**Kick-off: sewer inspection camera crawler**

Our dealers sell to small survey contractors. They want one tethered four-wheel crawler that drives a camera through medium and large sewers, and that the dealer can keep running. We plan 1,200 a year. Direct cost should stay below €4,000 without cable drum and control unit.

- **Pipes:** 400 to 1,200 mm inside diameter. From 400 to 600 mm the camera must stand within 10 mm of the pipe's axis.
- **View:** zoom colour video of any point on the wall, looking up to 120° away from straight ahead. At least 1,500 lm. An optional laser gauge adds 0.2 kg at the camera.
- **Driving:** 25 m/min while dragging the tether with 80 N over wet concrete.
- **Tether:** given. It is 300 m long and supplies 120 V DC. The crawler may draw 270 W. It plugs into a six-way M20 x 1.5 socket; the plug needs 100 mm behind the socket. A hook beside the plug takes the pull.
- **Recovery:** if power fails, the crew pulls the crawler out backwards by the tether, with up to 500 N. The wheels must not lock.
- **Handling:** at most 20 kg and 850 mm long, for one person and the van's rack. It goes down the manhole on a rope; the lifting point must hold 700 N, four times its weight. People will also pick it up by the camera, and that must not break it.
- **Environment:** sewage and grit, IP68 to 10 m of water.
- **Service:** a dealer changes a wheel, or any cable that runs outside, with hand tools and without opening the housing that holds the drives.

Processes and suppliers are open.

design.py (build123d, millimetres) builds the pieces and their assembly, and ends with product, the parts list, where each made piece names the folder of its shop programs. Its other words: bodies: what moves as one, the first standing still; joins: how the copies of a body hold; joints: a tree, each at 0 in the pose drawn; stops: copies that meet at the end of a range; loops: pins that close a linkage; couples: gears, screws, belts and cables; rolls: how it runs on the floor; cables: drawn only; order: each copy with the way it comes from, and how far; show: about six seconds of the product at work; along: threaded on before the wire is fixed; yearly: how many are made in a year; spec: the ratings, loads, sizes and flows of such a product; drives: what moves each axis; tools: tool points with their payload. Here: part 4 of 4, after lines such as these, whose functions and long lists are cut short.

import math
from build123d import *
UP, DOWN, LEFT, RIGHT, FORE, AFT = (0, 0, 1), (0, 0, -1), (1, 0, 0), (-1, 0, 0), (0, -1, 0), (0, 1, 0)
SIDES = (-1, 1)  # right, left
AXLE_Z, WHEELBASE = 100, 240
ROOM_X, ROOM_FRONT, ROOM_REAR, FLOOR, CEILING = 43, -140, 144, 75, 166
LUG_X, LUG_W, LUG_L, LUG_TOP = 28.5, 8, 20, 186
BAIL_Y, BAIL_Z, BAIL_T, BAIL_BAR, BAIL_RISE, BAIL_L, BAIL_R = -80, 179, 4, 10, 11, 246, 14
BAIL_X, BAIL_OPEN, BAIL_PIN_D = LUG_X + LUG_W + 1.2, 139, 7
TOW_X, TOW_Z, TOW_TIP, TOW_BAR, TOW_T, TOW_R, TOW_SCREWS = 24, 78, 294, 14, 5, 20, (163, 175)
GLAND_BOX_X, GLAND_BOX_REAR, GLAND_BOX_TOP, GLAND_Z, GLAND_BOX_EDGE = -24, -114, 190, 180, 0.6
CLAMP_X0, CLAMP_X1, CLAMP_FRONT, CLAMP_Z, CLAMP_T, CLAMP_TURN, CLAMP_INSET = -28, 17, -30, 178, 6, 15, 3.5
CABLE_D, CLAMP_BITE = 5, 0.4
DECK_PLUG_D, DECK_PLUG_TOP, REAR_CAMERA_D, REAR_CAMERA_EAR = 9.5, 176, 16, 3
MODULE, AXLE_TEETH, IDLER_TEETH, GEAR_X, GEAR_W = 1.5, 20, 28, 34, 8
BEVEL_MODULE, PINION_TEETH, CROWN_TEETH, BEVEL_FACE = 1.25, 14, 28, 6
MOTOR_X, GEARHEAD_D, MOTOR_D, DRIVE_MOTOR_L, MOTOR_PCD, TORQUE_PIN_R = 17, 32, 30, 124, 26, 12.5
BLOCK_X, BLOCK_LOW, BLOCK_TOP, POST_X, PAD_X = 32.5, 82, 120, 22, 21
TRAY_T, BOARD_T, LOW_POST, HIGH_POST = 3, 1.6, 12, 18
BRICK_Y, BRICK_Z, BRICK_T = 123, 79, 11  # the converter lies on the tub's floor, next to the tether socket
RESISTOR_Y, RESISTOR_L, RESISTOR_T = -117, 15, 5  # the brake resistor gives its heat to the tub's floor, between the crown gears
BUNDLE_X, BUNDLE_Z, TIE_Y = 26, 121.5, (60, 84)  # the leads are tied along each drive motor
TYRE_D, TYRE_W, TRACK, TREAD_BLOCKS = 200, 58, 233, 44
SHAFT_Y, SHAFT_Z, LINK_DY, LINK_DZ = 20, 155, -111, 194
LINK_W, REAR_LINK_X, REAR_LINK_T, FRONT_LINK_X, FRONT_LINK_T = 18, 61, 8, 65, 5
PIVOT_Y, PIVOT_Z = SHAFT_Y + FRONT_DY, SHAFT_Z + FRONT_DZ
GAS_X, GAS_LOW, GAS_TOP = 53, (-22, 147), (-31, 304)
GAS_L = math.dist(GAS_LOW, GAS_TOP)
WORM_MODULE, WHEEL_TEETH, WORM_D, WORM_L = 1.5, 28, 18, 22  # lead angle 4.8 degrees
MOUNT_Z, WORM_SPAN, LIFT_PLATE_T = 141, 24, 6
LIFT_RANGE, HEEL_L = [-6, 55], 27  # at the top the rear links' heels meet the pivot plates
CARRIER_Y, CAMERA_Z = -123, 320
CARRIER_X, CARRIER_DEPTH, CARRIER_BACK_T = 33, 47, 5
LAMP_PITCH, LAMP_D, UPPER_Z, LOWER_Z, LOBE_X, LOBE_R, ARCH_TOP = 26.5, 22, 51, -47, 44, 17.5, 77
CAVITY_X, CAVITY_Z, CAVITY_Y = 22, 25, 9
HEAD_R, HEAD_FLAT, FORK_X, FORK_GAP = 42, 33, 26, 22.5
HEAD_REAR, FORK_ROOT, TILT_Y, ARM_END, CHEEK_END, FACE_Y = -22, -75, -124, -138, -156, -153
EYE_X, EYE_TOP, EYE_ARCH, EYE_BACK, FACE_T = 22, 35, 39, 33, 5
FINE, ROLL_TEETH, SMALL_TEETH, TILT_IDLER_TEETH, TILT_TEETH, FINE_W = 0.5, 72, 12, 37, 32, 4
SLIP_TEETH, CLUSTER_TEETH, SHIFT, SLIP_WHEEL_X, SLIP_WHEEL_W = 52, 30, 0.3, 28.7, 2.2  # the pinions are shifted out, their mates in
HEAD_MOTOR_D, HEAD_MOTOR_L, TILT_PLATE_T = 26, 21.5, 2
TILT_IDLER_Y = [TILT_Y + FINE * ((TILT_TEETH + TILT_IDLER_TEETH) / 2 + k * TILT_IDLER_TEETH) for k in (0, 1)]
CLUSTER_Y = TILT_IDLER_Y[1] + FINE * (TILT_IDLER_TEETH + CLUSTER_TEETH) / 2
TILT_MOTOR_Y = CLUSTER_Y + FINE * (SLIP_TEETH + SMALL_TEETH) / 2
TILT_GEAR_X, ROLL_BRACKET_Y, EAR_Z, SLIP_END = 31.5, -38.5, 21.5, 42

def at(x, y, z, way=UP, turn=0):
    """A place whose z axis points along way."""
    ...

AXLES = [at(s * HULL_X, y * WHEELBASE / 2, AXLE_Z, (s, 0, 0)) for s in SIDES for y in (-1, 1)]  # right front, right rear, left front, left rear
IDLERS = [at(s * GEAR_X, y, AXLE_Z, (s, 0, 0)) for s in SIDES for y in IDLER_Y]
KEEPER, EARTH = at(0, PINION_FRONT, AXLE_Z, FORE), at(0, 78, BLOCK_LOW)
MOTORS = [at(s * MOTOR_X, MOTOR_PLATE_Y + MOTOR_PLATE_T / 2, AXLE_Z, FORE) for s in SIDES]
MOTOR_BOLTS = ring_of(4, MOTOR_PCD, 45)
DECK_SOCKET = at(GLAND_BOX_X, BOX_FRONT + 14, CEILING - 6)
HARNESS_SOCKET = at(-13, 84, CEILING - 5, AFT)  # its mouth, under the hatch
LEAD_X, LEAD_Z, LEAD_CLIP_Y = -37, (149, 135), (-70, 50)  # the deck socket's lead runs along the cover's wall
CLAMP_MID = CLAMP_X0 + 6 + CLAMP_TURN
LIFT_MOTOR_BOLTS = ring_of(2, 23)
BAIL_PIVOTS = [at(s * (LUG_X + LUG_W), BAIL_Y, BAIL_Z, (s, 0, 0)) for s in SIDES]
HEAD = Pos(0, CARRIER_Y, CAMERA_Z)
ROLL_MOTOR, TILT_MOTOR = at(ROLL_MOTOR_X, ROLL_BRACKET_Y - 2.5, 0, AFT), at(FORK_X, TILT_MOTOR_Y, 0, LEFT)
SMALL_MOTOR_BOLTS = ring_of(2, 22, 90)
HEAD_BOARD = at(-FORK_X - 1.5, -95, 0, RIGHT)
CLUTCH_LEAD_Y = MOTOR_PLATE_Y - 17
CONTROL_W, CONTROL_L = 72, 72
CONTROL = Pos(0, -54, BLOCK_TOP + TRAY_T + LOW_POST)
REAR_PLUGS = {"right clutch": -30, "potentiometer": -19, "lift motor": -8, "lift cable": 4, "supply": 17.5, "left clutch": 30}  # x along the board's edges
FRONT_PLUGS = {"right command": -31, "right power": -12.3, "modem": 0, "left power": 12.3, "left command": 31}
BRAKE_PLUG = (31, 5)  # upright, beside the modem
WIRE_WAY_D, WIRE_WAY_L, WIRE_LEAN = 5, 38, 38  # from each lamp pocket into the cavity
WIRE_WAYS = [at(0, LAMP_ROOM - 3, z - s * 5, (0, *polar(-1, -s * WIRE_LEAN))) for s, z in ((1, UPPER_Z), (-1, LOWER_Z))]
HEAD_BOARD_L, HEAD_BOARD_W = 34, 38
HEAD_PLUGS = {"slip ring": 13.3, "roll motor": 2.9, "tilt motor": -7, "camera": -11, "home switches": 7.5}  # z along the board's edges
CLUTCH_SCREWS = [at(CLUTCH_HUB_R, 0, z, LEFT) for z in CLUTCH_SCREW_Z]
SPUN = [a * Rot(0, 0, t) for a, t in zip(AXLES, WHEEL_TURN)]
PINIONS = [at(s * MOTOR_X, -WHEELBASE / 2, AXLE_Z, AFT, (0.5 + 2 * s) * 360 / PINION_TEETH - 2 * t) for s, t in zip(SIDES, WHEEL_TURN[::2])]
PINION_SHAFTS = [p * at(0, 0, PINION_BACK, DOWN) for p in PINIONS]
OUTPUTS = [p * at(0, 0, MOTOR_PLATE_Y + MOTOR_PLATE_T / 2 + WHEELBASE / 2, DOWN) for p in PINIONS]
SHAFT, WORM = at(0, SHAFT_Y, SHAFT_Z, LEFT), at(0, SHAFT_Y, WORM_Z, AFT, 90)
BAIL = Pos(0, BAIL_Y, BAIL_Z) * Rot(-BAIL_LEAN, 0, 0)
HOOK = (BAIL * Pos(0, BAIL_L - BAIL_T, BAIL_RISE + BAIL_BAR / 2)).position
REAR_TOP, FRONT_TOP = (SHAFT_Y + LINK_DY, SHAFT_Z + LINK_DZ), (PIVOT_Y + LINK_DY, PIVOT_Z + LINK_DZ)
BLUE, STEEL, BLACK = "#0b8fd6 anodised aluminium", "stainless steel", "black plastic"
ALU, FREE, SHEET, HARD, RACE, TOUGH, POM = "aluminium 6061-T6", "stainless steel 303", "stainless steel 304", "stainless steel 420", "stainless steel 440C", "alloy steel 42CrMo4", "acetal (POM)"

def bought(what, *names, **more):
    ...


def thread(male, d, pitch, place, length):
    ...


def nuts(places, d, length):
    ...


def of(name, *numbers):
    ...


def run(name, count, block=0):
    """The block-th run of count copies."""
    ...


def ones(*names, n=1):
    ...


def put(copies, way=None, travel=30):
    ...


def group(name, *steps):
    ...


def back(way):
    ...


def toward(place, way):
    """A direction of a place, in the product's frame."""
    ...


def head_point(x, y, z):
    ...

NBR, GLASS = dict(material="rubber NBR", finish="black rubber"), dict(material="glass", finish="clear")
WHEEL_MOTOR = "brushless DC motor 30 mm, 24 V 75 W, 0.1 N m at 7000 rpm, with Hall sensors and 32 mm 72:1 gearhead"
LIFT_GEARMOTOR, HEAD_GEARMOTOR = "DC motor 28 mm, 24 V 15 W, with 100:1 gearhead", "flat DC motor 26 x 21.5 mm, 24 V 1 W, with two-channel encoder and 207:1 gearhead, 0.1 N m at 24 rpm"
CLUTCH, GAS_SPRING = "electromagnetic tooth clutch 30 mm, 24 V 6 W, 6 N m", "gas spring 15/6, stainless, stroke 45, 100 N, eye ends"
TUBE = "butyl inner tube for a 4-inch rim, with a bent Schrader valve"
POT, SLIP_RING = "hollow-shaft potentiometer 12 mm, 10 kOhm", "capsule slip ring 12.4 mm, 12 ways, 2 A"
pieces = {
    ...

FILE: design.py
    **bought("self-adhesive clip for a 4 mm cable", "Lead clip", material="PA6", finish=BLACK),
    **bought("insulating thermal pad 0.25 thick, 1.5 W/mK, cut to shape", "Thermal pad", material="silicone", finish="grey plastic"),
    **bought("GLAND M12", "Gland", finish="chrome"),
    **bought("potted cable penetrator M12 x 1.5 for 5 mm cable", "Penetrator", finish=STEEL, material=SHEET, threads=[thread(True, 12, 1.5, Location(), 8)]),
    **bought("splice terminal block, 8 ways, 3 A", "Splice block", finish="grey plastic", grams=4),
    **bought("block-tread pneumatic tyre 200 x 58 for a 4-inch rim", "Tyre", material="rubber NR", finish="black rubber", grams=420),
    **bought(TUBE, "Inner tube", material="rubber", finish="black rubber", grams=72),
    **bought(TUBE, "Tyre valve", material="brass C360", finish="brass", grams=8),
    **bought("throated worm wheel, module 1.5, 28 teeth, aluminium bronze CuAl10Fe5Ni5, for a single-start 18 mm worm", "Worm wheel", finish="bronze", grams=165),
    **bought("straight bevel gear, module 1.25, 28 teeth, hardened", "Crown gear", material="case-hardening steel 16MnCr5", finish="steel"),
    **bought("straight bevel gear, module 1.25, 14 teeth, hardened", "Bevel pinion", material="case-hardening steel 16MnCr5", finish="steel"),
    **bought(WHEEL_MOTOR, "Drive motor", finish="blackened steel", grams=460, threads=nuts(MOTOR_BOLTS, 3, 7)),
    **bought(WHEEL_MOTOR, "Drive motor shaft", finish="steel", grams=15),
    **bought(CLUTCH, "Clutch field", finish="blackened steel", grams=40),
    **bought(CLUTCH, "Clutch rotor", finish="steel", grams=38, threads=nuts(CLUTCH_SCREWS[:1], 3, 6)),
    **bought("toothed armature with hub, for a 30 mm tooth clutch, 6 N m", "Clutch armature", finish="steel", grams=32, threads=nuts(CLUTCH_SCREWS[1:], 3, 6)),
    **bought(LIFT_GEARMOTOR, "Lift motor", finish="steel", grams=210, threads=nuts(LIFT_MOTOR_BOLTS, 3, 6.5)),
    **bought(LIFT_GEARMOTOR, "Lift motor shaft", finish="steel", grams=4),
    **bought(HEAD_GEARMOTOR, "Head motor", finish="steel", grams=28, threads=nuts(SMALL_MOTOR_BOLTS, 2, 4.5)),
    **bought(HEAD_GEARMOTOR, "Head motor shaft", finish="steel", grams=1),
    **bought(GAS_SPRING, "Gas spring tube", finish=STEEL, material=SHEET, grams=60),
    **bought(GAS_SPRING, "Gas spring rod", finish=STEEL, material=SHEET, grams=18),
    **bought(POT, "Potentiometer", finish=BLACK, grams=8, threads=nuts([at(10, MOUNT_Z - SHAFT_Z, 5, FORE)], 3, 7)),
    **bought(POT, "Potentiometer hub", finish="white plastic", material="PA6", grams=1),
    **bought(SLIP_RING, "Slip ring", finish=BLACK, grams=8),
    **bought(SLIP_RING, "Slip ring rotor", finish=BLACK, grams=1),
    **bought("isolated DC-DC converter, quarter brick, 66 to 160 V in, 24 V 300 W out", "Converter", finish=BLACK, grams=65),
    **bought("brushless motor driver 24 V 8 A, Hall inputs", "Motor driver", finish="#1a1a1a anodised aluminium", grams=30),
    **bought("two-wire tether modem board with two video inputs, 24 V 2 W", "Modem", finish="green plastic", grams=25),
    **bought("dimmable constant-current LED driver module, 24 V in, 700 mA, potted", "LED driver", finish=BLACK, grams=4),
    **bought("keyed six-way tether socket M20 x 1.5, IP68, 125 V 5 A", "Tether socket", finish=STEEL, material=SHEET, grams=60, threads=[thread(True, 20, 1.5, Location(), 11)]),
    **bought("rear camera with LED ring, 16 mm spigot and two-hole flange, IP68, 24 V 2 W", "Rear camera", finish=STEEL, grams=30),
    **bought("thick-film brake resistor 4.7 ohm, TO-247, insulated, with leads", "Brake resistor", finish=BLACK, grams=5),
    **bought("gas fill valve M8 x 1 with cap and seal", "Fill valve", finish=STEEL, material=SHEET, threads=[thread(True, 8, 1, Location(), 6)]),
    **bought("triple LED optic 20 mm", "Optic", material="PC", finish="clear"),
    **bought("toughened glass disc 36 x 2, anti-fog", "Window", **GLASS),
    **bought("toughened glass disc 23 x 3", "Lamp glass", **GLASS),
    **bought("glass disc 9 x 1.5", "Port glass", **GLASS),
    **bought("zoom camera block 10x, 1080p, zoom and focus by commands on its video pair, 24 V 3 W", "Zoom block", finish=BLACK, grams=110),
}
for piece in pieces.values():
    if piece.get("bought", "").startswith(("ISO", "DIN")):
        piece.setdefault("finish", STEEL)  # A2; every screw goes in with threadlocker
pieces["Outer rim"]["inside"] = "black paint"  # black all over, then its face is skimmed bright
pieces["Cover"]["threads"] = nuts(BAIL_PIVOTS, 5, LUG_W)

HANDS = ("right", "left")
WHEELS = [f"{hand} {end} wheel" for hand in HANDS for end in ("front", "rear")]
OUTWARD = (RIGHT, LEFT)


def axle_parts(k):
    """Shaft, gear key and gears of axle k."""
    return ones(*(("Rear axle", "Rear gear key", "Rear gear") if k % 2 else ("Front axle", "Front gear key", "Axle gear", "Crown gear")), n=k // 2 + 1)


bodies = {
    "hull": ["Tub-1"],
    **{w: [*axle_parts(k), *run("Axle bearing inner", 2, k), *run("Rim bolt", 4, k), *run("Rim washer", 4, k), *run("Rim nut", 4, k), *run("Wheel screw", 3, k),
           *ones("Axle clip", "Hub key", "Hub", "Extender", "Hub screw", "Inner rim", "Outer rim", "Tyre", "Inner tube", "Tyre valve", n=k + 1)] for k, w in enumerate(WHEELS)},
    **{f"{hand} idler {j + 1}": ones("Idler", "Needle bearing", n=5 * k + j + 1) for k, hand in enumerate(HANDS) for j in range(5)},
    **{f"{hand} pinion": [*ones("Bevel pinion", "Pinion pin", "Pinion shaft", "Clutch rotor", "Clutch armature", "Drive motor shaft", n=k + 1), *of("Clutch set screw", k + 1, k + 3), *run("Pinion bearing inner", 2, k)] for k, hand in enumerate(HANDS)},
    "bail": ["Bail-1"],
    "worm": [*ones("Worm", "Worm set screw", "Lift motor shaft"), *run("Worm bearing inner", 2)],
    "lift arms": [*ones("Lift shaft", "Worm wheel", "Wheel pin", "Potentiometer hub", "Brace", "Right rear link", "Left rear link"), *of("Gas clip", 3, 4),
                  *(c for name in ("Link washer", "Link screw", "Shaft spacer", "Rear bush", "Brace screw", "Brace dowel", "Accessory screw", "Upper gas pin", "Upper gas screw") for c in run(name, 2))],
    **{f"{hand} front link": [f"Front link-{k + 1}", *of("Front bush", k + 1, k + 3)] for k, hand in enumerate(HANDS)},
    **{f"{hand} gas {part}": [f"Gas spring {part}-{k + 1}"] for k, hand in enumerate(HANDS) for part in ("rod", "tube")},
    "carrier": [*ones("Carrier", "Carrier back", "Back seal", "Upper bezel", "Lower bezel", "Socket ring", "Spindle", "Spindle seal", "Slip ring", "Roll spacer", "Roll gear", "Wave washer", "Roll washer", "Roll clip", "Spindle dowel", "Home magnet", "Penetrator", "Splice block"), "Fill valve-2", *of("Pivot clip", 3, 4, 5, 6),
                *(c for name, count in (("Rear standoff", 2), ("Front standoff", 2), ("Standoff screw", 8), ("Back screw", 6), ("LED driver", 2), ("Lamp board", 2), ("Lamp board screw", 4), ("Lamp seal", 2), ("Optic", 6),
                                        ("Upper bezel screw", 4), ("Lamp glass", 6), ("Lamp glass seal", 6), ("Glass ring", 6), ("Thermal pad", 2), ("Lower bezel screw", 2), ("Ring screw", 3), ("Spindle screw", 4), ("Roll bearing inner", 2)) for c in run(name, count))],
    "fork": [*ones("Fork", "Roll housing", "Roll seal", "Roll housing seal", "Slip ring rotor", "Roll bracket", "Tilt motor plate", "Head board", "Cluster pin", "Home switch", "Roll home switch"), "Fill valve-3",
             *(c for name, count in (("Roll bearing outer", 2), ("Roll housing screw", 4), ("Head motor", 2), ("Roll motor screw", 2), ("Roll bracket screw", 2), ("Tilt motor screw", 2), ("Tilt plate screw", 2), ("Tilt idler pin", 2),
                                     ("Head board screw", 2), ("Tilt bearing outer", 2), ("Tilt seal", 2), ("Seal washer", 2), ("Tilt shim", 2), ("Side cover", 2), ("Side seal", 2), ("Side screw", 12), ("Cheek", 2), ("Cheek screw", 4)) for c in run(name, count))],
    **{f"{axis} pinion": ones("Head pinion", "Head motor shaft", n=k + 1) for k, axis in enumerate(("roll", "tilt"))},
    "tilt idler 1": ["Tilt idler-1"],
    "tilt idler 2": ones("Tilt idler", "Home magnet", n=2),
    "tilt cluster": ones("Cluster gear", "Slip wheel", "Disc spring", "Cluster clip"),
    "camera": [*ones("Tilt housing", "Faceplate", "Face seal", "Window", "Window seal", "Window ring", "Zoom block"),
               *(f"{name} trunnion{part}-1" for name in ("Hollow", "Gear") for part in ("", " seal", " clip")),
               *(c for name, count in (("Tilt bearing inner", 2), ("Face screw", 4), ("Port glass", 6), ("Face board", 2), ("Zoom screw", 4)) for c in run(name, count))],
}


def joined(how, copies, others):
    return [[c, others if isinstance(others, str) else others[k * len(others) // len(copies)], how] for k, c in enumerate(copies)]


joins = [
    *joined("press", run("Axle bearing outer", 8), run("Cartridge", 4)), *joined("press", run("Axle seal", 8), run("Cartridge", 4)),
    *(join for how, copies in (("press", run("Axle bearing inner", 8)), ("snap", run("Axle clip", 4))) for join in joined(how, copies, [axle_parts(k)[0] for k in range(4)])),
    *joined("press", run("Needle bearing", 10), run("Idler", 10)), *joined("press", run("Idler pin", 10) + run("Block dowel", 4), "Tub-1"), *joined("snap", run("Idler clip", 10), run("Idler pin", 10)),
    *joined("tie", run("Cable tie", 4), run("Drive motor", 2)), *joined("glue", run("Lead clip", 2), "Cover-1"),
    *joined("press", run("Pinion bearing outer", 4), "Pinion block-1"), *joined("press", run("Pinion bearing inner", 4), run("Pinion shaft", 2)), *joined("press", run("Pinion pin", 2), run("Pinion shaft", 2)),
    *joined("press", run("Shaft bush", 2) + run("Shaft seal", 4), "Cover-1"), ["Wheel pin-1", "Lift shaft-1", "press"], ["Potentiometer hub-1", "Lift shaft-1", "glue"],
    *joined("press", run("Worm bearing inner", 2), "Worm-1"),
    *joined("press", run("Rear bush", 2), ones("Right rear link", "Left rear link")), *joined("press", run("Front bush", 4), run("Front link", 2) * 2), *joined("press", run("Brace dowel", 2), "Brace-1"),
    *joined("press", run("Pivot pin", 2), ones("Right pivot plate", "Left pivot plate")),
    *joined("snap", run("Pivot clip", 6), run("Pivot pin", 2) + run("Front standoff", 2) + run("Rear standoff", 2)),
    *joined("glue", run("Optic", 6), run("Lamp board", 2)), *joined("glue", [*run("LED driver", 2), "Splice block-1"], "Carrier-1"), ["Slip ring-1", "Spindle-1", "glue"],
    *joined("press", run("Roll bearing inner", 2), "Spindle-1"), *joined("press", [*run("Roll bearing outer", 2), "Roll seal-1"], "Roll housing-1"),
    *joined("glue", run("Head pinion", 2), run("Head motor shaft", 2)), *joined("press", [*run("Tilt idler pin", 2), "Cluster pin-1", *run("Tilt bearing outer", 2)], "Fork-1"),
    ["Hollow trunnion-1", "Tilt housing-1", "press"], *joined("snap", ones("Hollow trunnion clip", "Gear trunnion clip", "Cluster clip"), ones("Hollow trunnion", "Gear trunnion", "Cluster gear")),
    *joined("glue", run("Home magnet", 2), ["Spindle-1", "Tilt idler-2"]), *joined("glue", ones("Home switch", "Roll home switch"), "Fork-1"),
    ["Roll clip-1", "Spindle-1", "snap"], ["Spindle dowel-1", "Spindle-1", "press"], *joined("snap", run("Gas clip", 4), run("Lower gas pin", 2) + run("Upper gas pin", 2)),
    *joined("press", run("Glass ring", 6), ones("Upper bezel", "Lower bezel")),
    *joined("glue", run("Port glass", 6), "Faceplate-1"),  # the water presses them onto their ledges
    *joined("glue", run("Tyre valve", 4), run("Inner tube", 4)),  # vulcanised in by the tube's maker
]


def hinge(name, on, point, axis=LEFT, moves=None, **more):
    return {"name": name, "type": "hinge", "on": on, "moves": moves or name, "at": list(point), "axis": list(axis), **more}


GAS_WAY = [0, (GAS_TOP[0] - GAS_LOW[0]) / GAS_L, (GAS_TOP[1] - GAS_LOW[1]) / GAS_L]
joints = [
    *(hinge(w, "hull", a.position) for w, a in zip(WHEELS, AXLES)),
    *(hinge(f"{HANDS[k // 5]} idler {k % 5 + 1}", "hull", p.position) for k, p in enumerate(IDLERS)),
    *(hinge(f"{hand} pinion", "hull", p.position, AFT) for hand, p in zip(HANDS, PINION_SHAFTS)),
    hinge("lift", "hull", SHAFT.position, moves="lift arms", range=LIFT_RANGE),
    hinge("worm", "hull", WORM.position, AFT),
    hinge("carrier", "lift arms", (0, *REAR_TOP)),
    *(hinge(f"{hand} front link", "hull", (s * FRONT_LINK_X, PIVOT_Y, PIVOT_Z)) for hand, s in zip(HANDS, SIDES)),
    *(hinge(f"{hand} gas rod", "hull", (s * GAS_X, *GAS_LOW)) for hand, s in zip(HANDS, SIDES)),
    *({"name": f"{hand} gas tube", "type": "slide", "on": f"{hand} gas rod", "moves": f"{hand} gas tube", "at": [s * GAS_X, *GAS_TOP], "axis": GAS_WAY} for hand, s in zip(HANDS, SIDES)),
    hinge("head roll", "carrier", head_point(0, HEAD_REAR, 0), AFT, "fork"),  # endless, through the slip ring
    hinge("roll pinion", "fork", (HEAD * ROLL_MOTOR).position, AFT),
    hinge("tilt", "fork", head_point(0, TILT_Y, 0), moves="camera", range=[-135, 135]),
    *(hinge(f"tilt idler {k + 1}", "fork", head_point(TILT_GEAR_X, y, 0)) for k, y in enumerate(TILT_IDLER_Y)),
    hinge("tilt cluster", "fork", head_point(TILT_GEAR_X, CLUSTER_Y, 0)),
    hinge("tilt pinion", "fork", (HEAD * TILT_MOTOR).position),
    hinge("bail", "hull", (0, BAIL_Y, BAIL_Z), range=[0, BAIL_OPEN], after={"lift": LIFT_RANGE[1]}, holds_by="hand"),
]


def couple(follows, drive, ratio, *between):
    return {"follows": follows, "drive": drive, "ratio": ratio, "between": list(between)}


def wheel_train(k):
    hand, first = HANDS[k], 5 * k + 1
    return [
        couple(f"{hand} pinion", f"{hand} front wheel", -SIDES[k] * CROWN_TEETH / PINION_TEETH, f"Bevel pinion-{k + 1}", f"Crown gear-{k + 1}"),
        couple(f"{hand} idler 1", f"{hand} front wheel", -AXLE_TEETH / IDLER_TEETH, f"Idler-{first}", f"Axle gear-{k + 1}"),
        *(couple(f"{hand} idler {j + 1}", f"{hand} idler {j}", -1, *of("Idler", first + j, first + j - 1)) for j in range(1, 5)),
        couple(f"{hand} rear wheel", f"{hand} idler 5", -IDLER_TEETH / AXLE_TEETH, f"Rear gear-{k + 1}", f"Idler-{first + 4}"),
    ]


couples = [
    *wheel_train(0), *wheel_train(1),
    couple("worm", "lift", -WHEEL_TEETH, "Worm-1", "Worm wheel-1"),
    couple("roll pinion", "head roll", ROLL_TEETH / SMALL_TEETH, "Head pinion-1", "Roll gear-1"),
    couple("tilt idler 1", "tilt", -TILT_TEETH / TILT_IDLER_TEETH, "Tilt idler-1", "Gear trunnion-1"),
    couple("tilt idler 2", "tilt idler 1", -1, "Tilt idler-2", "Tilt idler-1"),
    couple("tilt cluster", "tilt idler 2", -TILT_IDLER_TEETH / CLUSTER_TEETH, "Cluster gear-1", "Tilt idler-2"),
    couple("tilt pinion", "tilt cluster", -SLIP_TEETH / SMALL_TEETH, "Head pinion-2", "Slip wheel-1"),
]


def rings(name, n, way, travel=30):
    return put(ones(f"{name} inner", f"{name} outer", n=n), way, travel)


def idler_steps(n):
    out = OUTWARD[(n - 1) // 5]
    return [
        group(f"idler {n}", put(f"Idler-{n}"), put(f"Needle bearing-{n}", back(out))), {"put": [f"@idler {n}"], "path": [[0, 5, 0], [0, 0, 80]]},
        group(f"idler pin {n}", put(f"Idler pin-{n}"), put(f"Idler seal-{n}", out)), put(f"@idler pin {n}", out), put(f"Idler clip-{n}", UP, 50),
    ]


def axle_steps(k):
    """The axle is pressed into the outboard bearing while a sleeve backs its inner ring through the empty inboard seat. The inboard bearing follows, pushed on both rings."""
    out, n, (shaft, gear_key, *gears) = OUTWARD[k // 2], k + 1, axle_parts(k)
    key_way = toward(SPUN[k], LEFT)
    return [
        group(f"axle {n}", put(f"Cartridge-{n}"), put(f"Cartridge seal-{n}", back(out)), rings("Axle bearing", 2 * k + 2, out), *(put(c, out) for c in run("Axle seal", 2, k)),
              put(shaft, out, 70), rings("Axle bearing", 2 * k + 1, back(out), 45), put(gear_key, key_way), *(put(c, back(out)) for c in (*gears, f"Axle clip-{n}")), put(f"Hub key-{n}", key_way)),
        put(f"@axle {n}", out, 70), put(run("Cartridge screw", 4, k), out),
    ]


def train_steps(k):
    """One side's gears, from front to rear."""
    return [*axle_steps(2 * k), *(step for n in range(1, 6) for step in idler_steps(5 * k + n)), *axle_steps(2 * k + 1)]


def wheel_steps(k):
    out, n = OUTWARD[k // 2], k + 1
    return [
        put(f"Hub-{n}", out, 50), put(f"Extender-{n}", out), put(f"Hub screw-{n}", out),
        group(f"wheel {n}", put(f"Tyre-{n}"), put(ones("Inner tube", "Tyre valve", n=n), out, 70), put(f"Inner rim-{n}", back(out), 40), put(f"Outer rim-{n}", out, 55),
              put(run("Rim bolt", 4, k), out, 70), put(run("Rim washer", 4, k), back(out)), put(run("Rim nut", 4, k), back(out))),
        put(f"@wheel {n}", out, 50), put(run("Wheel screw", 3, k), out, 60),
    ]


def link_steps(k):
    out, n = OUTWARD[k], k + 1
    return [
        group(f"rear link {n}", put(f"{HANDS[k].title()} rear link-1"), put(f"Rear bush-{n}", out), put(f"Accessory screw-{n}", out), put(f"Upper gas pin-{n}", back(out)), put(f"Upper gas screw-{n}", out)),
        put(f"@rear link {n}", out), put(f"Link washer-{n}", out), put(f"Link screw-{n}", out), put(f"Gas clip-{n + 2}", FORE, 15),
        group(f"front link {n}", put(f"Front link-{n}"), put(of("Front bush", n, n + 2), out)), put(f"@front link {n}", out), put(f"Pivot clip-{n}", FORE, 15),
    ]


def gas_steps(k):
    out, n = OUTWARD[k], k + 1
    return [
        group(f"gas spring {n}", put(f"{HANDS[k].title()} pivot plate-1"), put(f"Pivot pin-{n}", back(out)), put(f"Lower gas pin-{n}", back(out)), put(f"Lower gas screw-{n}", out),
              put(ones("Gas spring rod", "Gas spring tube", n=n), back(out)), put(f"Gas clip-{n}", FORE, 15)),
        put(f"@gas spring {n}", out), put(run("Pivot plate screw", 2, k), out), put(f"Shaft spacer-{n}", out),
    ]


def head_motor_steps(n, name, plate, way):
    return group(f"{name} motor", put(f"{plate}-1"), put(ones("Head motor", "Head motor shaft", n=n), back(way)), put(run(f"{name.title()} motor screw", 2), way), put(f"Head pinion-{n}", way))


order = [
    put("Tub-1"), put(run("Block dowel", 4), UP, 60), put("Converter-1", UP, 60), put(run("Converter screw", 4), UP, 60), put("Earth tag-1", UP), put("Earth screw-1", UP), put("Brake resistor-1", UP, 60), put("Resistor screw-1", UP, 60), put("Tether socket-1", AFT),
    *(group(f"pinion shaft {n}", put(f"Pinion shaft-{n}"), rings("Pinion bearing", 2 * n - 1, AFT), rings("Pinion bearing", 2 * n, FORE)) for n in (1, 2)),
    group("pinions", put("Pinion block-1"), *(put(f"@pinion shaft {n}", FORE, 50) for n in (1, 2)), put("Keeper washer-1", FORE), put("Keeper screw-1", FORE),
          *(step for k in (1, 0) for step in (put(f"Bevel pinion-{k + 1}", FORE), put(f"Pinion pin-{k + 1}", toward(PINIONS[k], FORE), 14))),
          *(step for k in (0, 1) for step in (put(f"Clutch armature-{k + 1}", AFT), put(f"Clutch set screw-{k + 3}", toward(OUTPUTS[k], LEFT), 14)))),
    group("drive unit", put("Motor plate-1"), *(put(ones("Drive motor", "Drive motor shaft", n=n), AFT) for n in (1, 2)), put(run("Drive motor screw", 8), FORE),
          *(put(ones("Clutch field", "Clutch rotor", n=n), FORE) for n in (1, 2)), put("@pinions", FORE), *(put(f"Clutch set screw-{k + 1}", toward(OUTPUTS[k], LEFT), 14) for k in (0, 1))),
    put("@drive unit", UP, 70), put([*run("Block screw", 2), "Toe screw-1"], UP, 60), *train_steps(0), *train_steps(1),
    put("Tray-1", UP), put(run("Tray screw", 2), UP), put(run("Lower post", 4), UP), put(run("Motor driver", 2), UP), put(run("Driver screw", 4), UP),
    put("Control board-1", UP), put(run("Upper post", 4), UP), put("Modem-1", UP), put(run("Modem screw", 4), UP), *({"put": [c], "in_place": "tied"} for c in run("Cable tie", 4)), put("Hull seal-1", UP),
    group("worm", put("Worm-1"), rings("Worm bearing", 1, FORE), rings("Worm bearing", 2, AFT)),
    group("lift motor", put("Lift motor plate-1"), put(ones("Lift motor", "Lift motor shaft"), AFT), put(run("Lift motor screw", 2), FORE), put("@worm", FORE), put("Worm set screw-1", DOWN)),
    group("worm unit", put("Worm bracket-1"), put("@lift motor", AFT, 60), put(run("Lift plate screw", 2), AFT)),
    group("rear camera", put("Rear camera-1"), put("Rear camera seal-1", FORE)),
    group("cover", put("Cover-1"), put("Deck socket-1", DOWN), put(run("Lead clip", 2), DOWN), put("Harness socket-1", DOWN, 50), put(run("Harness screw", 2), DOWN),
          *(put(c, out) for c, out in zip(run("Shaft bush", 2), OUTWARD)), put("Worm wheel-1", DOWN, 60), put(ones("Potentiometer", "Potentiometer hub"), DOWN, 60),
          put("Lift shaft-1", RIGHT, 150), put("Wheel pin-1", DOWN, 40), *(put(c, out) for k, out in enumerate(OUTWARD) for c in run("Shaft seal", 2, k)),  # over a sleeve that covers the square
          put("@worm unit", DOWN), put([*run("Bracket screw", 4), "Potentiometer screw-1"], DOWN), put("Fill valve-1", AFT), put("@rear camera", AFT), put(run("Rear camera screw", 2), AFT)),
    put("@cover", UP, 70), put(run("Cover screw", 18), UP, 50),
    {"put": ["Harness plug-1"], "path": [[0, 10, 0], [0, 0, 50]]}, put("Lid seal-1", UP), put("Hump lid-1", UP), put(run("Lid screw", 8), UP),
    group("bail", put("Bail-1"), *(put(c, back(out)) for c, out in zip(run("Bail pin", 2), OUTWARD))), put("@bail", UP), *(put(c, out) for c, out in zip(run("Bail screw", 2), OUTWARD)),
    group("camera front", put("Faceplate-1"), put("Window-1", AFT), put("Window seal-1", AFT), put("Window ring-1", AFT), put(run("Port glass", 6), FORE), put(run("Face board", 2), AFT), put("Zoom block-1", AFT), put(run("Zoom screw", 4), AFT, 60)),
    group("roll unit", put("Roll housing-1"), put("Roll housing seal-1", FORE), rings("Roll bearing", 1, AFT), put("Roll spacer-1", FORE), rings("Roll bearing", 2, FORE), put("Roll seal-1", AFT), put("Spindle-1", AFT, 50), put("Spindle seal-1", AFT),
          put("Roll gear-1", FORE), put("Wave washer-1", FORE), put("Roll washer-1", FORE), put("Roll clip-1", FORE), put("Spindle dowel-1", AFT), put("Home magnet-1", UP), put(ones("Slip ring", "Slip ring rotor"), FORE)),
    head_motor_steps(1, "roll", "Roll bracket", AFT), head_motor_steps(2, "tilt", "Tilt motor plate", LEFT),
    group("cluster", put("Cluster gear-1"), *(put(c, RIGHT) for c in ones("Slip wheel", "Disc spring", "Cluster clip"))), group("home idler", put("Tilt idler-2"), put("Home magnet-2", RIGHT)),
    *(group(f"{name} trunnion", put(f"{name.title()} trunnion-1"), put(f"{name.title()} trunnion seal-1", RIGHT)) for name in ("hollow", "gear")),
    group("head", put("Fork-1"), put("Fill valve-3", UP), put("@roll unit", AFT, 40), put(run("Roll housing screw", 4), AFT), put("Roll home switch-1", LEFT, 40), put("@roll motor", RIGHT), put(run("Roll bracket screw", 2), RIGHT),
          *(step for n, out in zip((1, 2), OUTWARD) for step in (put(f"Tilt seal-{n}", out), put(f"Seal washer-{n}", out), put(f"Tilt shim-{n}", out), rings("Tilt bearing", n, out))), put("Tilt housing-1", FORE, 70),
          {"put": ["@hollow trunnion"], "path": [[16, 0, 0], [0, -50, 0]]}, put("Hollow trunnion clip-1", RIGHT), put("@gear trunnion", LEFT), put("Gear trunnion clip-1", FORE, 50),
          put([*run("Tilt idler pin", 2), "Cluster pin-1", "Home switch-1"], LEFT), put("@tilt motor", LEFT, 40), put("@cluster", LEFT), put(run("Tilt plate screw", 2), LEFT),
          *(put(c, LEFT) for c in ("@home idler", "Tilt idler-1")), put("Head board-1", RIGHT), put(run("Head board screw", 2), RIGHT),
          put("Face seal-1", FORE), put("@camera front", FORE, 60), put(run("Face screw", 4), FORE),
          *(step for k, out in enumerate(OUTWARD) for step in (put(f"Side seal-{k + 1}", out), put(f"Side cover-{k + 1}", out), put(run("Side screw", 6, k), out), put(f"Cheek-{k + 1}", out), put(run("Cheek screw", 2, k), out)))),
    *(group(f"{name} bezel", put(f"{name.title()} bezel-1"), put(run("Lamp glass", 3, k), AFT), put(run("Lamp glass seal", 3, k), AFT), put(run("Glass ring", 3, k), AFT)) for k, name in enumerate(("upper", "lower"))),
    group("carrier back", put("Carrier back-1"), put("Penetrator-1", AFT)),  # the loose plate is spun onto the lift cable's penetrator, and lies beside the cavity while the cores are spliced

    group("carrier", put("Carrier-1"), put("Fill valve-2", RIGHT), put(run("Thermal pad", 2), FORE), put(run("Lamp board", 2), FORE), put(run("Lamp board screw", 4), FORE), put(run("Optic", 6), FORE), put(run("Lamp seal", 2), FORE),
          put("@upper bezel", FORE), put(run("Upper bezel screw", 4), FORE), put("@lower bezel", FORE), put(run("Lower bezel screw", 2), AFT, 50), put("Socket ring-1", FORE), put(run("Ring screw", 3), FORE),
          put("@head", FORE), put(run("Spindle screw", 4), AFT, 50), put([*run("LED driver", 2), "Splice block-1"], AFT, 40), put("Back seal-1", AFT), put("@carrier back", AFT), put(run("Back screw", 6), AFT),
          *(step for k, out in enumerate(OUTWARD) for step in (put(ones("Rear standoff", "Front standoff", n=k + 1), out), put(of("Standoff screw", 2 * k + 1, 2 * k + 2, 2 * k + 5, 2 * k + 6), out)))),
    put("Deck plug-1", UP),  # through the box, with the gland already on its cable and the carrier lying beside the hull
    group("gland box", put("Gland box-1"), put("Gland-1", AFT), put("Gland box seal-1", DOWN)), put("@gland box", UP), put(run("Gland box screw", 4), UP),
    put("Cable clamp-1", UP), put(run("Clamp screw", 4), UP),
    *gas_steps(0), *link_steps(0),
    group("brace", put("Brace-1"), *(put(c, out) for c, out in zip(run("Brace dowel", 2), OUTWARD))), put("@brace", LEFT, 140), put("Brace screw-1", RIGHT),
    put("@carrier", LEFT, 150), *gas_steps(1), *link_steps(1), put("Brace screw-2", LEFT), put(of("Pivot clip", 3, 4, 5, 6), FORE, 15),
    put("Guard-1", FORE, 40), put("Tow bail-1", AFT, 40), *(put(run("Guard screw", 2, k) + run("Tow screw", 2, k), out) for k, out in enumerate(OUTWARD)),
    *(step for k in range(4) for step in wheel_steps(k)),
]


def lead(d, body, *corners):
    """Points and directions of a cable that runs through corners, bent to three diameters' radius."""
    points = [Vector(c if body == "hull" else head_point(*c)) for c in corners]
    ways = [(b - a).normalized() for a, b in zip(points, points[1:])]
    through = [(points[0], ways[0])]
    for corner, a, b in zip(points[1:], ways, ways[1:]):
        leg = 3 * d * math.tan(math.radians(a.get_angle(b)) / 2)
        through += [(corner - a * leg, a)] * ((corner - a * leg - through[-1][0]).length > 0.5) + [(corner + b * leg, b)]
    through += [(points[-1], ways[-1])] * ((points[-1] - through[-1][0]).length > 0.5)
    return [[body, [round(v, 2) for v in p], [round(v, 3) for v in way]] for p, way in through]


def cable(d, *runs, finish="black rubber"):
    return {"d": d, "finish": finish, "through": [point for r in runs for point in r]}


def wire(d, body, *corners, finish="black rubber"):
    return cable(d, lead(d, body, *corners), finish=finish)


def twin(d, body, *corners, then=None):
    """A red and a black core side by side. then: the body, point and direction where they end beyond a joint."""
    beside = lambda point, s: tuple(v + s * 0.37 * d for v in point)
    return [cable(d, lead(d, body, *(beside(c, s) for c in corners)), [[then[0], head_point(*beside(then[1], s)), list(then[2])]] if then else [], finish=colour) for s, colour in zip(SIDES, ("red plastic", BLACK))]


# Rails: 120 V 4 A from the tether. At full load it carries 3 A, and 90 V are left after 300 m. It is isolated and fused in the drum, whose stop button cuts it: motors stop, clutches open.
# The 120 V end at the converter, next to their socket in the earthed tub; cover, lid and head see only the isolated 24 V.
# 24 V 12.5 A from the converter, for 10.3 A with all at full load: wheels 2 x 4.1, lift cable 1.0, clutches 0.5, lift 0.43, controller, modem and rear camera 0.2.
# A very fast fuse for each branch, which the converter's limit opens: 5 A for each wheel driver, 1.5 A for the lift cable, 1.5 A for clutches and lift, 0.5 A for the rest; 0.75 A on the head board.
# A diode and a capacitor carry the controller, modem and rear camera over the dip. 3.3 V 0.5 A on the control board and 3.3 V 25 mA on the head board.
# Wheel motors and Hall sensors: the two motor drivers (8 A, set to 4.1 A), fed and commanded from the control board's front plugs.
# Braking: from 26 V a comparator and a FET on the control board put the 4.7 ohm brake resistor across the rail: 5.5 A, for the 4.9 A that both motors can return. A TVS takes spikes.
# Clutches: a FET and a diode each. Lift motor: a bridge limited to 0.43 A. Lift potentiometer: an analogue input. Pressure and tilt sensors: I2C. All on the control board.
# Modem: the tether's data pair, the video of both cameras, and a serial line.
# Tub and cover are each wired while open. One harness joins them; it is plugged through the hatch, and its loop lets the plug come out there.
# Lift cable (24 V, RS-485, dimming, video): deck socket, splice block, LED drivers (700 mA each, 2000 lm together), lamp boards; and through the slip ring the head board.
# The RS-485 pair has a TVS array at its plug on both boards. The slip ring's plug has seven ways and the head motors' six, so that they can't be swapped.
# Roll and tilt motors with their encoders: two bridges on the head board. Each axis finds its zero at a home switch behind its slip clutch, and checks it at each pass.
# Zoom block and face LEDs: through the hollow trunnion.
PLUG_Z, EDGE_REAR, EDGE_FRONT = CONTROL.position.Z + BOARD_T + 3.2, CONTROL.position.Y + CONTROL_L / 2, CONTROL.position.Y - CONTROL_L / 2
MODEM_Z, MODEM_REAR, TURN_Y, MOTOR_END = 159, -42, -11.5, MOTORS[0].position.Y + DRIVE_MOTOR_L
CABLE_IN, CABLE_OUT, CLAMP_BACK = CLAMP_MID - CLAMP_TURN, CLAMP_MID + CLAMP_TURN, CLAMP_FRONT + 3 + CLAMP_TURN
SHEATH_START, SHEATH_END = (GLAND_BOX_X, DECK_SOCKET.position.Y + 5.5, GLAND_Z), (CABLE_OUT, 38, 15)  # of the lift cable, past its gland and its penetrator
ARM_X, HEAD_EDGE = -FORK_X - 4.6, HEAD_BOARD.position.Y + HEAD_BOARD_L / 2


def rear_plug(name, y=EDGE_REAR, z=PLUG_Z):
    return REAR_PLUGS[name], y, z


def front_plug(name, y=EDGE_FRONT, z=PLUG_Z):
    return FRONT_PLUGS[name], y, z


def supply_cores(k, colour):
    """One core of each pair: tether socket to converter, converter to control board, and control board to the motor drivers and the brake resistor."""
    x, brick, rail = REAR_PLUGS["supply"] + 2.5 * k, BRICK_Z + BRICK_T, BUNDLE_X + 1.4 * k
    brake, nose, resistor = (CONTROL * Pos(BRAKE_PLUG[0] + 2 * k, BRAKE_PLUG[1], BOARD_T + 10)).position, ROOM_FRONT + 1.5, BLOCK_LOW + RESISTOR_T / 2
    return [
        wire(1.6, "hull", tuple(brake), (brake.X, brake.Y, MODEM_Z), (brake.X, -95, MODEM_Z), (2 * k, nose, 141), (2 * k, nose, resistor), (2 * k, RESISTOR_Y - RESISTOR_L, resistor), finish=colour),
        wire(2.2, "hull", (3 * k, 137, AXLE_Z), (3 * k, 129, AXLE_Z), (3 * k, 129, brick), finish=colour),
        wire(2.6, "hull", (18 + 1.4 * k, 116, brick), (18 + 1.4 * k, 116, 119.5), (rail, 90, 119.5), (rail, -10, 119.5), (x, -10, PLUG_Z + 1.2), (x, EDGE_REAR, PLUG_Z + 1.2), finish=colour),
        *(wire(2.2, "hull", *((FRONT_PLUGS[f"{hand} power"] + 2.5 * k, *p) for p in ((EDGE_FRONT, PLUG_Z), (-101, PLUG_Z), (-107, 133))), finish=colour) for hand in HANDS),
    ]


def harness():
    """The tub's side: four leads join in one sheath, which loops up to the plug. The cover's side: four leads end in the socket."""
    x, mouth, z = HARNESS_SOCKET.position
    start, back, deck = (-BUNDLE_X, -5, BUNDLE_Z), mouth - 14, DECK_SOCKET.position
    return [
        *(wire(1.8, "hull", rear_plug(name), rear_plug(name, TURN_Y), (-BUNDLE_X + k, TURN_Y, BUNDLE_Z - k), (-BUNDLE_X + k, -5, BUNDLE_Z - k)) for k, name in zip((-1.3, 0, 1.3), ("potentiometer", "lift motor", "lift cable"))),
        wire(1.8, "hull", (-4, MODEM_REAR, MODEM_Z), (-4, -30, MODEM_Z), (-25, TURN_Y, MODEM_Z), (-BUNDLE_X, TURN_Y, BUNDLE_Z), start),
        wire(6, "hull", start, (-BUNDLE_X, 126, BUNDLE_Z), (x, 126, z), (x, mouth + 10, z)),
        wire(2.5, "hull", (6, 122, 134), (6, 130, 134), (6, 129, 150), (x + 7, 90, 145), (x + 7, 60, 145), (x + 7, 60, z), (x + 7, back, z)),
        *twin(1.2, "hull", (-16, SHAFT_Y + 10.5, SHAFT_Z), (-16, 45, SHAFT_Z), (x - 1, 60, z), (x - 1, back, z)),
        wire(2, "hull", (8, 132, 155), (8, 110, z + 2.5), (8, 57, z + 2.5), (x + 3.5, 57, z + 2.5), (x + 3.5, back, z + 2.5)),
        wire(4, "hull", (deck.X, deck.Y + 5, deck.Z - 3), (deck.X, -113, LEAD_Z[0]), (LEAD_X, -90, LEAD_Z[0]), (LEAD_X, -25, LEAD_Z[0]), (LEAD_X, -8, LEAD_Z[1]), (LEAD_X, 68, LEAD_Z[1]),
             (x - 7, back + 7, 148), (x - 7, back + 7, z - 5)),
    ]


def side_leads(hand, s):
    return [
        wire(2, "hull", front_plug(f"{hand} command"), front_plug(f"{hand} command", -104), (s * 27, -110, 133)),
        wire(4, "hull", (s * 28, -99.5, 129), (s * 30, -19, 129), (s * 30, -5, 115), (s * 30, 85, 115), (s * 22, MOTOR_END + 18, 115), (s * 9, MOTOR_END + 18, 94), (s * 9, MOTOR_END, 94)),
        *twin(1.3, "hull", (s * 13, CLUTCH_LEAD_Y, 114.4), (s * 13, CLUTCH_LEAD_Y, 128), (s * 13, -32, 128), rear_plug(f"{hand} clutch", TURN_Y, 127), rear_plug(f"{hand} clutch", TURN_Y), rear_plug(f"{hand} clutch")),
    ]


def lamp_leads(s):
    """From the splice block to an LED driver, and from there through a wire way to its lamp board."""
    way = WIRE_WAYS[s < 0]
    return [
        *twin(1.2, "carrier", (s * 11, CAVITY_Y + 8, 16), (s * 14, 25, 14), (s * 17, 25, 5)),
        *twin(1.2, "carrier", (s * 13, 38, 0), (s * 3, 41, s * 6), tuple((way * Pos(0, 0, -WIRE_WAY_L - 4)).position), tuple((way * Pos(0, 0, -3.8)).position)),
    ]


def home_end(z):
    """A home switch's lead passes over the head board and turns into the plug on its front edge."""
    edge, plug = HEAD_EDGE - HEAD_BOARD_L, HEAD_PLUGS["home switches"]
    return (ARM_X, edge - 4, z), (ARM_X - 0.5, edge - 4, plug), (ARM_X, edge, plug)


cables = [
    *supply_cores(-1, "red plastic"), *supply_cores(1, BLACK),
    wire(2, "hull", (0, 137, 95), (0, 122, 95), (0, 103, 92), (0, 95, BLOCK_LOW + 2.3), (0, EARTH.position.Y + 10, BLOCK_LOW + 2.3), finish="green plastic"),
    wire(2.5, "hull", (0, 137, 105), (0, 129, 105), (BUNDLE_X, 129, 123), (BUNDLE_X, -13.5, 123), (25, -13.5, MODEM_Z), (12, -34, MODEM_Z), (12, MODEM_REAR, MODEM_Z)),
    *side_leads("right", -1), *side_leads("left", 1), *harness(),
    wire(2, "hull", front_plug("modem"), front_plug("modem", -97), front_plug("modem", -97, MODEM_Z), front_plug("modem", -84, MODEM_Z)),
    *twin(1.2, "hull", (GLAND_BOX_X, DECK_SOCKET.position.Y, DECK_PLUG_TOP), (GLAND_BOX_X, DECK_SOCKET.position.Y, GLAND_Z), SHEATH_START),
    *twin(1.2, "carrier", SHEATH_END, (CABLE_OUT, 32, 15), (CABLE_OUT, 32, -18), (CABLE_OUT, 22, -18), (CABLE_OUT, 22, 17), (CABLE_OUT, CAVITY_Y + 8, 17)),  # the loop lets the back lie aside
    cable(CABLE_D,
          lead(CABLE_D, "hull", SHEATH_START, (GLAND_BOX_X, -80, GLAND_Z), (CABLE_IN, -45, CLAMP_Z),
               (CABLE_IN, CLAMP_BACK, CLAMP_Z), (CABLE_OUT, CLAMP_BACK, CLAMP_Z), (CABLE_OUT, -36, CLAMP_Z), (CABLE_OUT, -64, 194), (CABLE_OUT, -70, 212)),
          [["lift arms", [CABLE_OUT, -54, 305], [0, 0.1, 1]]],
          lead(CABLE_D, "carrier", (CABLE_OUT, CARRIER_DEPTH + 9, 15), SHEATH_END)),
    *lamp_leads(-1), *lamp_leads(1),
    *twin(1.5, "carrier", (0, CAVITY_Y + 8, 15), (0, 24, 15), (0, 24, 0), (0, -20, 0)),
    *twin(1.5, "fork", (0, -SLIP_END, 0), (0, -49, 0), (0, -49, 15.5), (ARM_X, -49, 15.5), (ARM_X, -70, HEAD_PLUGS["slip ring"]), (ARM_X, HEAD_EDGE, HEAD_PLUGS["slip ring"])),
    *twin(1.2, "fork", (-29, ROLL_MOTOR.position.Y - HEAD_MOTOR_L, 0), (ARM_X, -71, 3), (ARM_X, HEAD_EDGE, HEAD_PLUGS["roll motor"])),
    *twin(1.2, "fork", (FORK_X - HEAD_MOTOR_L, TILT_MOTOR_Y, -7), (-2, TILT_MOTOR_Y, -7), (-2, TILT_MOTOR_Y, -16), (ARM_X, TILT_MOTOR_Y, -16), (ARM_X, -72, HEAD_PLUGS["tilt motor"]), (ARM_X, HEAD_EDGE, HEAD_PLUGS["tilt motor"])),
    *twin(0.8, "fork", (0, -42.2, 18), (0, -46, 18), (ARM_X, -46, 18), (ARM_X, -70, 22.5), *home_end(22.5)),
    *twin(0.8, "fork", (27.3, TILT_IDLER_Y[1] + 3, 8), (27.3, -63, 18), (ARM_X, -63, 18), (ARM_X, -75, 21), *home_end(21)),
    *twin(1.2, "fork", (ARM_X, HEAD_EDGE - HEAD_BOARD_L, HEAD_PLUGS["camera"]), (ARM_X, -114, HEAD_PLUGS["camera"]), (-34.3, TILT_Y, HEAD_PLUGS["camera"]), (-34.3, TILT_Y, 0), (-26, TILT_Y, 0), then=("camera", (-16, TILT_Y, 0), LEFT)),
    *(core for s in SIDES for core in twin(0.8, "camera", (s * 9, -136, s * 19), (s * 9, -138, s * 24), (s * 12.5, -143, s * 22), (s * 12.5, FACE_Y + FACE_T + BOARD_T, s * 22))),
]

product = {
    "name": "Pipe inspection camera crawler",
    "yearly": 1200,
    "pieces": pieces,
    "bodies": bodies,
    "joins": joins,
    "joints": joints,
    "couples": couples,
    "loops": [
        *({"between": [f"{hand} front link", "carrier"], "at": [s * FRONT_LINK_X, *FRONT_TOP], "axis": list(LEFT)} for hand, s in zip(HANDS, SIDES)),
        *({"between": [f"{hand} gas tube", "lift arms"], "at": [s * GAS_X, *GAS_TOP], "axis": list(LEFT)} for hand, s in zip(HANDS, SIDES)),
    ],
    "stops": [
        *({"joint": "bail", "at": end, "between": ["Bail-1", "Cover-1"]} for end in (0, BAIL_OPEN)),
        {"joint": "lift", "at": LIFT_RANGE[0], "between": ["Right rear link-1", "Right pivot plate-1"]},
    ],
    "drives": [
        # 0.102 N m x 72 x 0.72 x 2 x 0.95 at 7000 rpm / 144; the peak by the drivers' 4.1 A
        *({"joint": f"{hand} front wheel", "by": ones("Drive motor", "Drive motor shaft", n=k + 1), "rated": 10, "peak": 11, "speed": 290} for k, hand in enumerate(HANDS)),
        # the gearhead's 1 N m x 28 x 0.4, and the peak by the current limit; the worm locks itself
        {"joint": "lift", "by": ones("Lift motor", "Lift motor shaft"), "rated": 11, "peak": 16, "speed": 6.4},
        # the gearheads' 0.1 N m x 6 x 0.95 and x 4.6 x 0.87, and the peaks by the slip clutches
        {"joint": "head roll", "by": ones("Head motor", "Head motor shaft"), "rated": 0.57, "peak": 0.9, "speed": 24},
        {"joint": "tilt", "by": ones("Head motor", "Head motor shaft", n=2), "rated": 0.4, "peak": 0.55, "speed": 30},
    ],
    "tools": [{"on": "Faceplate-1", "at": head_point(0, FACE_Y, 0), "payload_kg": 0.2}],
    "rolls": {"along": list(FORE), "wheels": [[w, f"Tyre-{k + 1}"] for k, w in enumerate(WHEELS)]},
    "cables": cables,
    "order": order,
    "show": [
        {"light": True, "seconds": 0.3},
        {"move": {"lift": LIFT_RANGE[1]}, "seconds": 1.2},
        {"move": {"roll": 300}, "seconds": 1.5},
        {"move": {"lift": 0, "tilt": -90}, "seconds": 1.3},
        {"move": {"head roll": 180}, "seconds": 1.3},
        {"move": {"head roll": 0, "tilt": 0}, "seconds": 1.2},
    ],
    "spec": {
        "size": [TRACK + TYRE_W, 732, CAMERA_Z + ARCH_TOP],
        "grams": 18000,
        "volts": 120, "watts": 270,
        "ip": 68,  # to 10 m; hull, carrier and head are filled with nitrogen to 0.5 bar, so no seal sees more than 0.5 bar either way
        "loads": [
            {"joint": "lift", "newton_metres": 35},  # carried by its head
            {"on": "Tow bail-1", "newtons": 500, "way": list(AFT), "at": [0, TOW_TIP - TOW_T, TOW_Z]},  # pulled back by its tether
            {"on": "Bail-1", "newtons": 700, "way": [round(v, 4) for v in (HOOK - BAIL.position).normalized()], "at": [round(v, 2) for v in HOOK]},  # four times the weight, on a hook in the middle of the cross bar
            {"on": "Bail pin-1", "newtons": 350, "way": list(UP), "at": [-BAIL_X - BAIL_T / 2, BAIL_Y, BAIL_Z]},  # each pivot's share of four times the weight on the rope
        ],
    },
}
